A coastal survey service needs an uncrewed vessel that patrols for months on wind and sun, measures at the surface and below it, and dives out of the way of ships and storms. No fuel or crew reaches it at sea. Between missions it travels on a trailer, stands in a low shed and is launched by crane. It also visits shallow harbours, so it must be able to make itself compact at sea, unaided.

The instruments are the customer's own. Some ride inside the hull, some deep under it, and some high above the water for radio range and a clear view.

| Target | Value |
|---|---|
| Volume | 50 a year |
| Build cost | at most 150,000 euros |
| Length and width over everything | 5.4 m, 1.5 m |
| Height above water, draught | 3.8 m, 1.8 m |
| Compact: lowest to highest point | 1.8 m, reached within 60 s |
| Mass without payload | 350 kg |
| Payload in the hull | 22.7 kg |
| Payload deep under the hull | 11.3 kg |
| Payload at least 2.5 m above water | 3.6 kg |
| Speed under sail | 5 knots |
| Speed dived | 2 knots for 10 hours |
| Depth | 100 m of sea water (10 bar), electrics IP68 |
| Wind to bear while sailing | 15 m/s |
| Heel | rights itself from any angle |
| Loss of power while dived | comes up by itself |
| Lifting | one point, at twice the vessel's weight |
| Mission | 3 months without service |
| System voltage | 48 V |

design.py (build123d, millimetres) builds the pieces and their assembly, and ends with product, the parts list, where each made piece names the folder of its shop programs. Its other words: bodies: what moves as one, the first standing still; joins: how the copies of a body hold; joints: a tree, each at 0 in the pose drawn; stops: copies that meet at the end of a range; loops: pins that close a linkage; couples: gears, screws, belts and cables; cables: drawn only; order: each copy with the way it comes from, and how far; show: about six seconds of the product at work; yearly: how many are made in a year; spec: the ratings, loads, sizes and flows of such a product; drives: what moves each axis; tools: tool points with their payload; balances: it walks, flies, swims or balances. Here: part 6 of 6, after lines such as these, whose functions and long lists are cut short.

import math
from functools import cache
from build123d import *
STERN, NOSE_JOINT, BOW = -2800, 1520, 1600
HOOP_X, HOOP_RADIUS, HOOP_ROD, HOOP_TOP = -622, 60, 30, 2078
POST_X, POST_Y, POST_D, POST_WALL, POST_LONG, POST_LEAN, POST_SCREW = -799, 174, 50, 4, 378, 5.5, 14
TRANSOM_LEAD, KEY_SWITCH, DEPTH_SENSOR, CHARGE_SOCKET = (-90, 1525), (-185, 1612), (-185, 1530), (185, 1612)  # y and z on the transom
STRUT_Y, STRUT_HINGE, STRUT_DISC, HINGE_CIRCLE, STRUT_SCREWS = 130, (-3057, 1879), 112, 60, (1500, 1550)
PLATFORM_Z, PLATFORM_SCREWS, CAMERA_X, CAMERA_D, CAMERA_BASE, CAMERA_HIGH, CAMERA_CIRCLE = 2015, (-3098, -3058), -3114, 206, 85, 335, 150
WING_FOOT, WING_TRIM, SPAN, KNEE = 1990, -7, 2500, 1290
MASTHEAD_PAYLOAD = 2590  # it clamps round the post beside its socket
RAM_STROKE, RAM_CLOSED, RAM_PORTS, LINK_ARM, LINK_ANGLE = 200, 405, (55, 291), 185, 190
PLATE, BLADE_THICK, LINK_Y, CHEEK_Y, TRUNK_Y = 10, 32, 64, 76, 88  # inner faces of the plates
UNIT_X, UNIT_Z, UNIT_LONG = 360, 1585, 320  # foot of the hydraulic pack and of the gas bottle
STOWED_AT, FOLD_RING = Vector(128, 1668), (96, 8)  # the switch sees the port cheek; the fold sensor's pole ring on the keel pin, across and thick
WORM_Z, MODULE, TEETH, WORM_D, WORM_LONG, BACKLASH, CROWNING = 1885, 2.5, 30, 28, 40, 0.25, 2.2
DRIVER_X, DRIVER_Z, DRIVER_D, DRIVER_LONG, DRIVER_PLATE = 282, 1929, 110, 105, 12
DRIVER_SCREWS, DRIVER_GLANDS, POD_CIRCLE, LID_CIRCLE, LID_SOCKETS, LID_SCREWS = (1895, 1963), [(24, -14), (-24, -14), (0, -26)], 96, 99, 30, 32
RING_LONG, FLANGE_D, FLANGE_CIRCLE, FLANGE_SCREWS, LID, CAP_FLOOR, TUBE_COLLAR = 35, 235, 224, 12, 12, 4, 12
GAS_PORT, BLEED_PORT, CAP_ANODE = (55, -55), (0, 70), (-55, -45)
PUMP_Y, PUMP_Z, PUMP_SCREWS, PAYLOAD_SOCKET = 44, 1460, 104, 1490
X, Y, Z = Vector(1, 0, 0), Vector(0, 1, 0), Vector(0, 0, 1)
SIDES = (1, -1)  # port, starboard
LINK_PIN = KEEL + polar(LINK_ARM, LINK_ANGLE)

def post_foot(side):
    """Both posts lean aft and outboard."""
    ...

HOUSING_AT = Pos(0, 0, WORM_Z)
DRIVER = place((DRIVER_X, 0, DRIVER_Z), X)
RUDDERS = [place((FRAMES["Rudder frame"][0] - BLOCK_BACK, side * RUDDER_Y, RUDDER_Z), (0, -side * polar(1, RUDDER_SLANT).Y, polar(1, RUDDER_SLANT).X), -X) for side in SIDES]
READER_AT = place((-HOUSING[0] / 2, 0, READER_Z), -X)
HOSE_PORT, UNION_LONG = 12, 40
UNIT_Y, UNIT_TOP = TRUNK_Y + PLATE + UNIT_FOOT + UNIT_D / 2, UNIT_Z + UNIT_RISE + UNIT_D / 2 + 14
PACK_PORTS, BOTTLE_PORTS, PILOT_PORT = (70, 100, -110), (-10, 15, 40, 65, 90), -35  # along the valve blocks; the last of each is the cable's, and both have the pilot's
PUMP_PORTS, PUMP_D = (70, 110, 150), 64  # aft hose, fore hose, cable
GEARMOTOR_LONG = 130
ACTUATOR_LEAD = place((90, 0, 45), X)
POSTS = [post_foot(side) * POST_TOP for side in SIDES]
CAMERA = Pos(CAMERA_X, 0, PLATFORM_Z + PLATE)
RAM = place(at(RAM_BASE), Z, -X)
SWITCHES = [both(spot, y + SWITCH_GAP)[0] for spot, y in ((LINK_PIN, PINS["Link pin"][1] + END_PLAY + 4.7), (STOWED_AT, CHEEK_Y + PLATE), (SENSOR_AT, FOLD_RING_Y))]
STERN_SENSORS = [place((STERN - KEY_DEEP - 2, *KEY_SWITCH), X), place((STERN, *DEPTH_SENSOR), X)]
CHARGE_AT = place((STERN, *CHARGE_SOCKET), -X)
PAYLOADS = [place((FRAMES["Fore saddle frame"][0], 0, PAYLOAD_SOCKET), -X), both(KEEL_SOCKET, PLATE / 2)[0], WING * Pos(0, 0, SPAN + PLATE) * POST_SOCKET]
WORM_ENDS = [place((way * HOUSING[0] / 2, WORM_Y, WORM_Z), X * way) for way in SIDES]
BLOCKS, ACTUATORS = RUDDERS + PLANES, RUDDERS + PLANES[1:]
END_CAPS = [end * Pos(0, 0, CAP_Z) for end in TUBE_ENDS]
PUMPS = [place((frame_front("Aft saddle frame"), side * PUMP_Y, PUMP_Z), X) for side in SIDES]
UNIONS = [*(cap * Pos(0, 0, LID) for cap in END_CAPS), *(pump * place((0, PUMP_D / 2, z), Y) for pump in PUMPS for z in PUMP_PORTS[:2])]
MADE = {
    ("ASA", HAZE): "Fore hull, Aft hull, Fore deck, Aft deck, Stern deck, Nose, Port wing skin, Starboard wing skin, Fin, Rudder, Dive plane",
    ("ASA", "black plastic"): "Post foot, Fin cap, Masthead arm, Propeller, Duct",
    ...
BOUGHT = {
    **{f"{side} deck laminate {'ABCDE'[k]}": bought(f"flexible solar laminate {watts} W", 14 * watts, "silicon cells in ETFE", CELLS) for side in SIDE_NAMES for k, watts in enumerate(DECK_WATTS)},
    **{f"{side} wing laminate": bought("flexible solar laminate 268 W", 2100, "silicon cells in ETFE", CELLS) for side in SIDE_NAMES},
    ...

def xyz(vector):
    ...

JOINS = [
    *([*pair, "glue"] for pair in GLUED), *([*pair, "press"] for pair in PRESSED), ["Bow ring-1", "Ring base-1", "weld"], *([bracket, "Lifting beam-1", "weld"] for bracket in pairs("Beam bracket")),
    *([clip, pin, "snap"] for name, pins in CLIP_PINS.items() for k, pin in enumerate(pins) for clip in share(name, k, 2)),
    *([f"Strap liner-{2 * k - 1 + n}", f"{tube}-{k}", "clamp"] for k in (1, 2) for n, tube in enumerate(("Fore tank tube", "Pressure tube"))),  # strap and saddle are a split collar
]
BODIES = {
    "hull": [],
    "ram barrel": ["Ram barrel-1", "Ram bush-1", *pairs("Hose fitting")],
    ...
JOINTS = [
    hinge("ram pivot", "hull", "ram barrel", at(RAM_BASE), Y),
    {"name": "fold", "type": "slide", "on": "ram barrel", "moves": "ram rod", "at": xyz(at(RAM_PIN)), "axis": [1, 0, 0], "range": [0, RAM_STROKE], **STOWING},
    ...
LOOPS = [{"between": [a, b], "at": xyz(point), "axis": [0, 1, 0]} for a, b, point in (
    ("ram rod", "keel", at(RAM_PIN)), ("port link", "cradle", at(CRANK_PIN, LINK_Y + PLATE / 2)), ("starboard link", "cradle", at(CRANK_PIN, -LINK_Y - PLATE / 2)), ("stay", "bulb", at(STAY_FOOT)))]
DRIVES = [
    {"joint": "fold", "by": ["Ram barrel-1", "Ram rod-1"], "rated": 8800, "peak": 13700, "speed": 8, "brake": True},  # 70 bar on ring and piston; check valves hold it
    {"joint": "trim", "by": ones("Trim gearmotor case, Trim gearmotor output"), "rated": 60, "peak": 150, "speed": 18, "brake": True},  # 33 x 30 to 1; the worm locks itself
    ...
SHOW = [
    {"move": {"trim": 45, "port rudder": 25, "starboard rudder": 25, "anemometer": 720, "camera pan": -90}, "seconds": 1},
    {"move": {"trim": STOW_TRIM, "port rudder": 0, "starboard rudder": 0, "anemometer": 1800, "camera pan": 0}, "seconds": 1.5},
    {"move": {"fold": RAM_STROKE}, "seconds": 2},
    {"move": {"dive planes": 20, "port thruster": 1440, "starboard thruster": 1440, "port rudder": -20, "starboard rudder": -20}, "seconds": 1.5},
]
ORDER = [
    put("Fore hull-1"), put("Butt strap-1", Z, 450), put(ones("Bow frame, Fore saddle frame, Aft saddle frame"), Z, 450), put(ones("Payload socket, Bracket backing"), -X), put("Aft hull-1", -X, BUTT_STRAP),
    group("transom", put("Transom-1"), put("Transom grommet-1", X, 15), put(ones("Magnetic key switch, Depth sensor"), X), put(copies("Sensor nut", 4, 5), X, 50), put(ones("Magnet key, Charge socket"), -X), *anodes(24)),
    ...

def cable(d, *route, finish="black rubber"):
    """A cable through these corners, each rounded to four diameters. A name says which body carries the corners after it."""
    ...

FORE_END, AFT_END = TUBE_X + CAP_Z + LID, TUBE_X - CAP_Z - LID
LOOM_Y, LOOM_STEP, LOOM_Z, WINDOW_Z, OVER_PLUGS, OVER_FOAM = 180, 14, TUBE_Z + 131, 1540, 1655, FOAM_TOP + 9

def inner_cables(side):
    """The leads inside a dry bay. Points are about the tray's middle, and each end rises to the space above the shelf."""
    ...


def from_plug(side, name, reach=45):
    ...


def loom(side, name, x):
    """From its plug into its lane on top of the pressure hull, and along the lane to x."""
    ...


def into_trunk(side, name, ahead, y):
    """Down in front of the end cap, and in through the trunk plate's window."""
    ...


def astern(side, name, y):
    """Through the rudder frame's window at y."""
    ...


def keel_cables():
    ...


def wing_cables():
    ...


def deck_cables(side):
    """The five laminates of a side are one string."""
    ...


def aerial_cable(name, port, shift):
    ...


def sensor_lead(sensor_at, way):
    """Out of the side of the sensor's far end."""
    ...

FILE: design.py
def stern_cables():
    key, depth = STERN_SENSORS
    strut_y, leads = -STRUT_Y + 5, [p * ACTUATOR_LEAD for p in RUDDERS]
    return [
        *(cable(6, *astern(side, "rudder", 205), (-2490, side * 205, WINDOW_Z), lead * Pos(0, 0, 60), lead) for side, lead in zip(SIDES, leads)),
        *(aerial_cable(*route) for route in (("Positioning aerial", "positioning", -3), ("Cellular aerial", "cellular", 3), ("Whip aerial", "whip", 3), ("Satellite puck", "satellite", -3))),
        cable(6, *astern(-1, "camera", 155), (-2520, -155, WINDOW_Z), (STERN + 100, *TRANSOM_LEAD), (STERN - 25, *TRANSOM_LEAD), (STERN - 50, strut_y, 1560),
              (STRUT_HINGE[0] + 30, strut_y, STRUT_HINGE[1] - 30), (CAMERA_X, 0, PLATFORM_Z - 45), CAMERA),
        cable(4, *astern(-1, "key", 167), (-2620, -167, WINDOW_Z), (-2690, -150, DEPTH_SENSOR[1]), *sensor_lead(depth, Y)[::-1]), cable(4, *sensor_lead(depth, Z), *sensor_lead(key, -Z)[::-1]),
        cable(6, *astern(-1, "charge", 225), (-2620, -225, WINDOW_Z), (-2620, CHARGE_SOCKET[0], WINDOW_Z), CHARGE_AT * Pos(0, 0, -100), CHARGE_AT * Pos(0, 0, -12)),
    ]


def midship_cables():
    """Mesh aerials, pumps, the two ties between the hulls, and the hull payload's socket."""
    leads = []
    for side, pump, post in zip(SIDES, PUMPS, POSTS):
        gland_at, foot = (pump * Pos(0, PUMP_D / 2 + HOSE_PORT, PUMP_PORTS[2])).position, post_foot(side)
        leads += [cable(4, *from_plug(side, "mesh"), (POST_X, side * 230, 1660), (foot * Pos(0, 0, -50)).position + Y * side * 56, foot * Pos(0, 0, -50), foot, post),
                  cable(6, *from_plug(side, "pump"), (gland_at.X, side * 130, LOOM_Z), (gland_at.X, gland_at.Y, LOOM_Z), gland_at)]
    for d, name, reach in ((8, "charge tie", 45), (6, "signal tie", 60)):
        port, starboard = (from_plug(side, name, reach) for side in SIDES)
        leads.append(cable(d, *port, *((end[1].position.X, 0, end[1].position.Z) for end in (port, starboard)), *starboard[::-1]))
    return [*leads, cable(5, *loom(1, "hull payload", -80), (-80, 106, 1580), (-80, 104, PAYLOAD_SOCKET + 8), PAYLOADS[0] * Pos(0, 0, -94), PAYLOADS[0] * Pos(0, 0, -12))]


def ballast_hoses(side):
    fore, aft = (p * Pos(0, 0, UNION_LONG) for p in UNIONS[1 - side:3 - side])
    for_aft, for_fore = ((p * Pos(0, 0, UNION_LONG)).position for p in UNIONS[5 - side:7 - side])
    rise = Z * 46
    routes = [[for_aft, for_aft + rise, for_aft + rise + Y * side * 106, (AFT_END - 110, for_aft.Y + side * 106, (for_aft + rise).Z), aft * Pos(0, 0, 70), aft],
              [for_fore, for_fore + rise, (for_fore.X, side * 150, 1605), (for_fore.X + 90, side * 290, OVER_PLUGS), (FORE_END + 110, side * 280, OVER_PLUGS), fore * Pos(0, 0, 70), fore]]
    return [cable(12, *route, finish="blue rubber") for route in routes]


def gas_lines():
    ports = [Vector(UNIT_X + x, -UNIT_Y, UNIT_TOP) for x in BOTTLE_PORTS]
    rise = lambda k, y: [ports[k], ports[k] + Z * 25, (ports[k].X, y, UNIT_TOP + 25)]
    fitting = lambda e: [END_CAPS[e] * Pos(*GAS_PORT, LID + out) for out in (60, 18)]
    aft, fore = AFT_END - 60, FORE_END + 60
    routes = [
        [*rise(0, -235), (200, -235, OVER_PLUGS), (aft, -235, OVER_PLUGS), *fitting(3)],
        [*rise(1, -222), (220, -222, OVER_PLUGS), (aft, -222, OVER_PLUGS), (aft, -130, OVER_FOAM), (aft, 162, OVER_FOAM), *fitting(1)],
        [*rise(2, -225), (fore, -225, OVER_PLUGS), *fitting(2)],
        [*rise(3, -240), (fore + 80, -240, OVER_PLUGS), (fore + 80, -170, 1410), (fore - 10, -120, 1410), (fore - 10, 120, 1410), (fore + 40, 220, 1400), *fitting(0)],
        [(UNIT_X + PILOT_PORT, side * UNIT_Y, UNIT_TOP + lift) for side, lift in ((-1, 0), (-1, 25), (1, 25), (1, 0))],  # to the hydraulic pack's release valve
    ]
    return [cable(5, *route, finish="white plastic") for route in routes]


def fore_cables():
    pack, (down, stowed, fold), lead = [Vector(UNIT_X + x, UNIT_Y, UNIT_TOP) for x in PACK_PORTS], SWITCHES, ACTUATORS[2] * ACTUATOR_LEAD
    to_unit = lambda side, name, port: cable(6, *loom(side, name, port.X), (port.X, side * 250, UNIT_TOP + 32), port + Z * 32, port)
    beside_tube = [(LINK_PIN.X, TRUNK_Y + PLATE + 4.5, z) for z in (1530, 1390)]
    return [
        to_unit(1, "pack", pack[2]), to_unit(-1, "gas valve", Vector(UNIT_X + BOTTLE_PORTS[4], -UNIT_Y, UNIT_TOP)),
        cable(4, *loom(1, "switches", STOWED_AT.X), *sensor_lead(stowed, -Z)[::-1]), cable(4, *sensor_lead(down, X), *sensor_lead(fold, -X)[::-1]),
        cable(4, *sensor_lead(stowed, -X), *beside_tube, *sensor_lead(down, Z)[::-1]),
        cable(6, *loom(-1, "planes", FORE_END + 60), (670, -200, 1520), (735, -242, 1520), (810, -242, 1520), (825, -238, 1440), (885, -195, 1422), lead * Pos(0, 0, 36), lead),
        *(cable(8, port, port + Z * 38, (port.X, 0, port.Z + 38), "ram barrel", RAM * Pos(x, 0, 130), RAM * Pos(x, 0, 64)) for port, x in zip(pack[1::-1], RAM_PORTS)),
    ]


def cradle_cables():
    """The supply goes round the crank, and its free span is 196 with the wing up, 78 halfway and 190 stowed."""
    motor, reader, supply = ((DRIVER * Pos(*spot, -45), DRIVER * Pos(*spot, DRIVER_LONG - 72)) for spot in DRIVER_GLANDS)
    tail, head = WORM_ENDS[0] * Pos(0, 0, GEARMOTOR_LONG), HOUSING_AT * READER_AT * Pos(0, 0, 16)
    return [
        cable(6, *into_trunk(1, "trim", 72, 74), (520, 74, 1520), (450, 52, 1600), (300, 52, 1620), (240, 25, 1650), "cradle", (25, 30, 1690), (25, 30, 1780), (190, 30, 1800), *supply),
        cable(5, "cradle", tail, tail * Pos(0, 0, 16), *motor),
        cable(4, "cradle", head, head * Pos(0, 0, 25), (-100, -55, 1816), (190, -55, 1816), *reader),
    ]


CABLES = [
    *(lead for side in SIDES for lead in (*inner_cables(side), *deck_cables(side), *ballast_hoses(side))),
    *keel_cables(), *wing_cables(), *stern_cables(), *midship_cables(), *fore_cables(), *cradle_cables(), *gas_lines(),
]

product = {
    "name": "Wind and solar powered surface and underwater vessel",
    "yearly": 50,
    "pieces": {**{name: {"folder": name.lower().replace(" ", "_"), "material": material, "finish": finish} for (material, finish), names in MADE.items() for name in names.split(", ")}, **BOUGHT},
    "bodies": BODIES,
    "joins": JOINS,
    "joints": JOINTS,
    "loops": LOOPS,
    "couples": [{"follows": "worm", "drive": "trim", "ratio": TEETH, "between": ["Worm-1", "Worm wheel-1"]}],
    "stops": [{"joint": "fold", "at": end, "between": ["Ram rod-1", "Ram barrel-1"]} for end in (0, RAM_STROKE)],

    "drives": DRIVES,
    "tools": [{"on": "Fore saddle frame-1", "at": [-440, 0, PUMP_Z], "payload_kg": 22.7}, {"on": "Bulb spine-1", "at": [310, 0, 0], "payload_kg": 11.3}, {"on": "Masthead post-1", "at": [0, 0, WING_FOOT + MASTHEAD_PAYLOAD], "payload_kg": 3.6}],
    "balances": True,
    # Each pressure hull has its own pack, board and 24 V rail. Every lead leaves by a wet-mate socket on the bulkhead, and every outlet of the boards has a fuse.
    # 48 V, battery side: two batteries of 40 A each.
    #   Solar tracker, 10 A: the hull's deck string, and to port the wing's two faces, to starboard the charge socket on the transom; 740 W of cells in all.
    #   Each tracker charges both banks, the emptier first; its second output reaches the other board's fused inlet by one pair of the charge tie.
    #   Both outputs are limited and blocked against back feed, so no current can pass from bank to bank.
    #   Converter, 5 A. The boards' 5 V logic, with the magnetic key switch and the depth sensor. The contactor's coil. The gas valve.
    # 48 V bus, fed only by the hull's own contactor.
    #   Thrusters: a driver in each hull, 5 A from the bus; 8.2 A rated and 23 A peak in the phases, whose cable runs down the keel.
    #   Trim: 2.5 A rated and 6 A peak from the power board to the driver in the cradle's pod, which has the cables of gearmotor and encoder.
    #   Hydraulic pack, 5 A: the pack driver, to port. Ballast pumps, 3 A each with their two valves: the pump driver of each hull.
    # 24 V rail: the hull's converter, 10 A. Both feed a rudder actuator (2 A, driver and encoder inside), a network switch, a mesh radio and a modem.
    #   Port, 7 A at most: also the positioning aerial with its compass, end switches and fold sensor, and the hull and keel payload sockets, 2 A each.
    #   Starboard, 8 A at most: also the plane actuator (2 A), camera, computer, and the masthead unit with the wind sensor and the masthead payload socket.
    # Data: CAN joins both boards, all drivers and actuators, modems, computer, positioning aerial and masthead. Ethernet joins cameras, computer, radios, modems
    #   and payload sockets through the two switches. The signal tie carries both, and the key line. Each aerial has its own coax; the strobe has its own cell.
    # Stop: taking off the magnet key on the transom opens both contactors and turns off both converters, which cuts every drive; the trackers feed only the batteries.
    #   A board's watchdog opens only its contactor, which stops that hull's thruster and pump; the vessel still steers, reports and charges.
    #   Without power or a running controller the gas valve opens below 5 m and blows the tanks, and the pumps' valves let no water in.
    #   The gas also opens the hydraulic pack's release valve: the keel falls by its weight and raises the wing, so the vessel comes up in sailing trim.
    "cables": CABLES,
    "order": ORDER,
    "show": SHOW,
    "spec": {"grams": 350000, "volts": 48, "ip": 68,
             "flows": [{"of": "sea water", "bar": 10, "in": xyz((END_CAPS[0] * Pos(0, 0, LID + HOSE_PORT - 2)).position), "out": xyz((END_CAPS[0] * Pos(0, 0, -100)).position), "bore": 8}],
             "loads": [{"on": "Spar-1", "newtons": 230, "way": [0, 1, 0], "at": [0, 0, WING_FOOT + SPAN / 2]}, {"joint": "trim", "newton_metres": 150},  # a wind of 15 m/s
                       {"on": "Hoop-1", "newtons": 8610, "way": [-0.11, -0.24, 0.96], "at": [HOOP_X, -POST_Y, HOOP_TOP - HOOP_ROD]}]},  # a crane's snatch, at twice the weight with all payloads
}
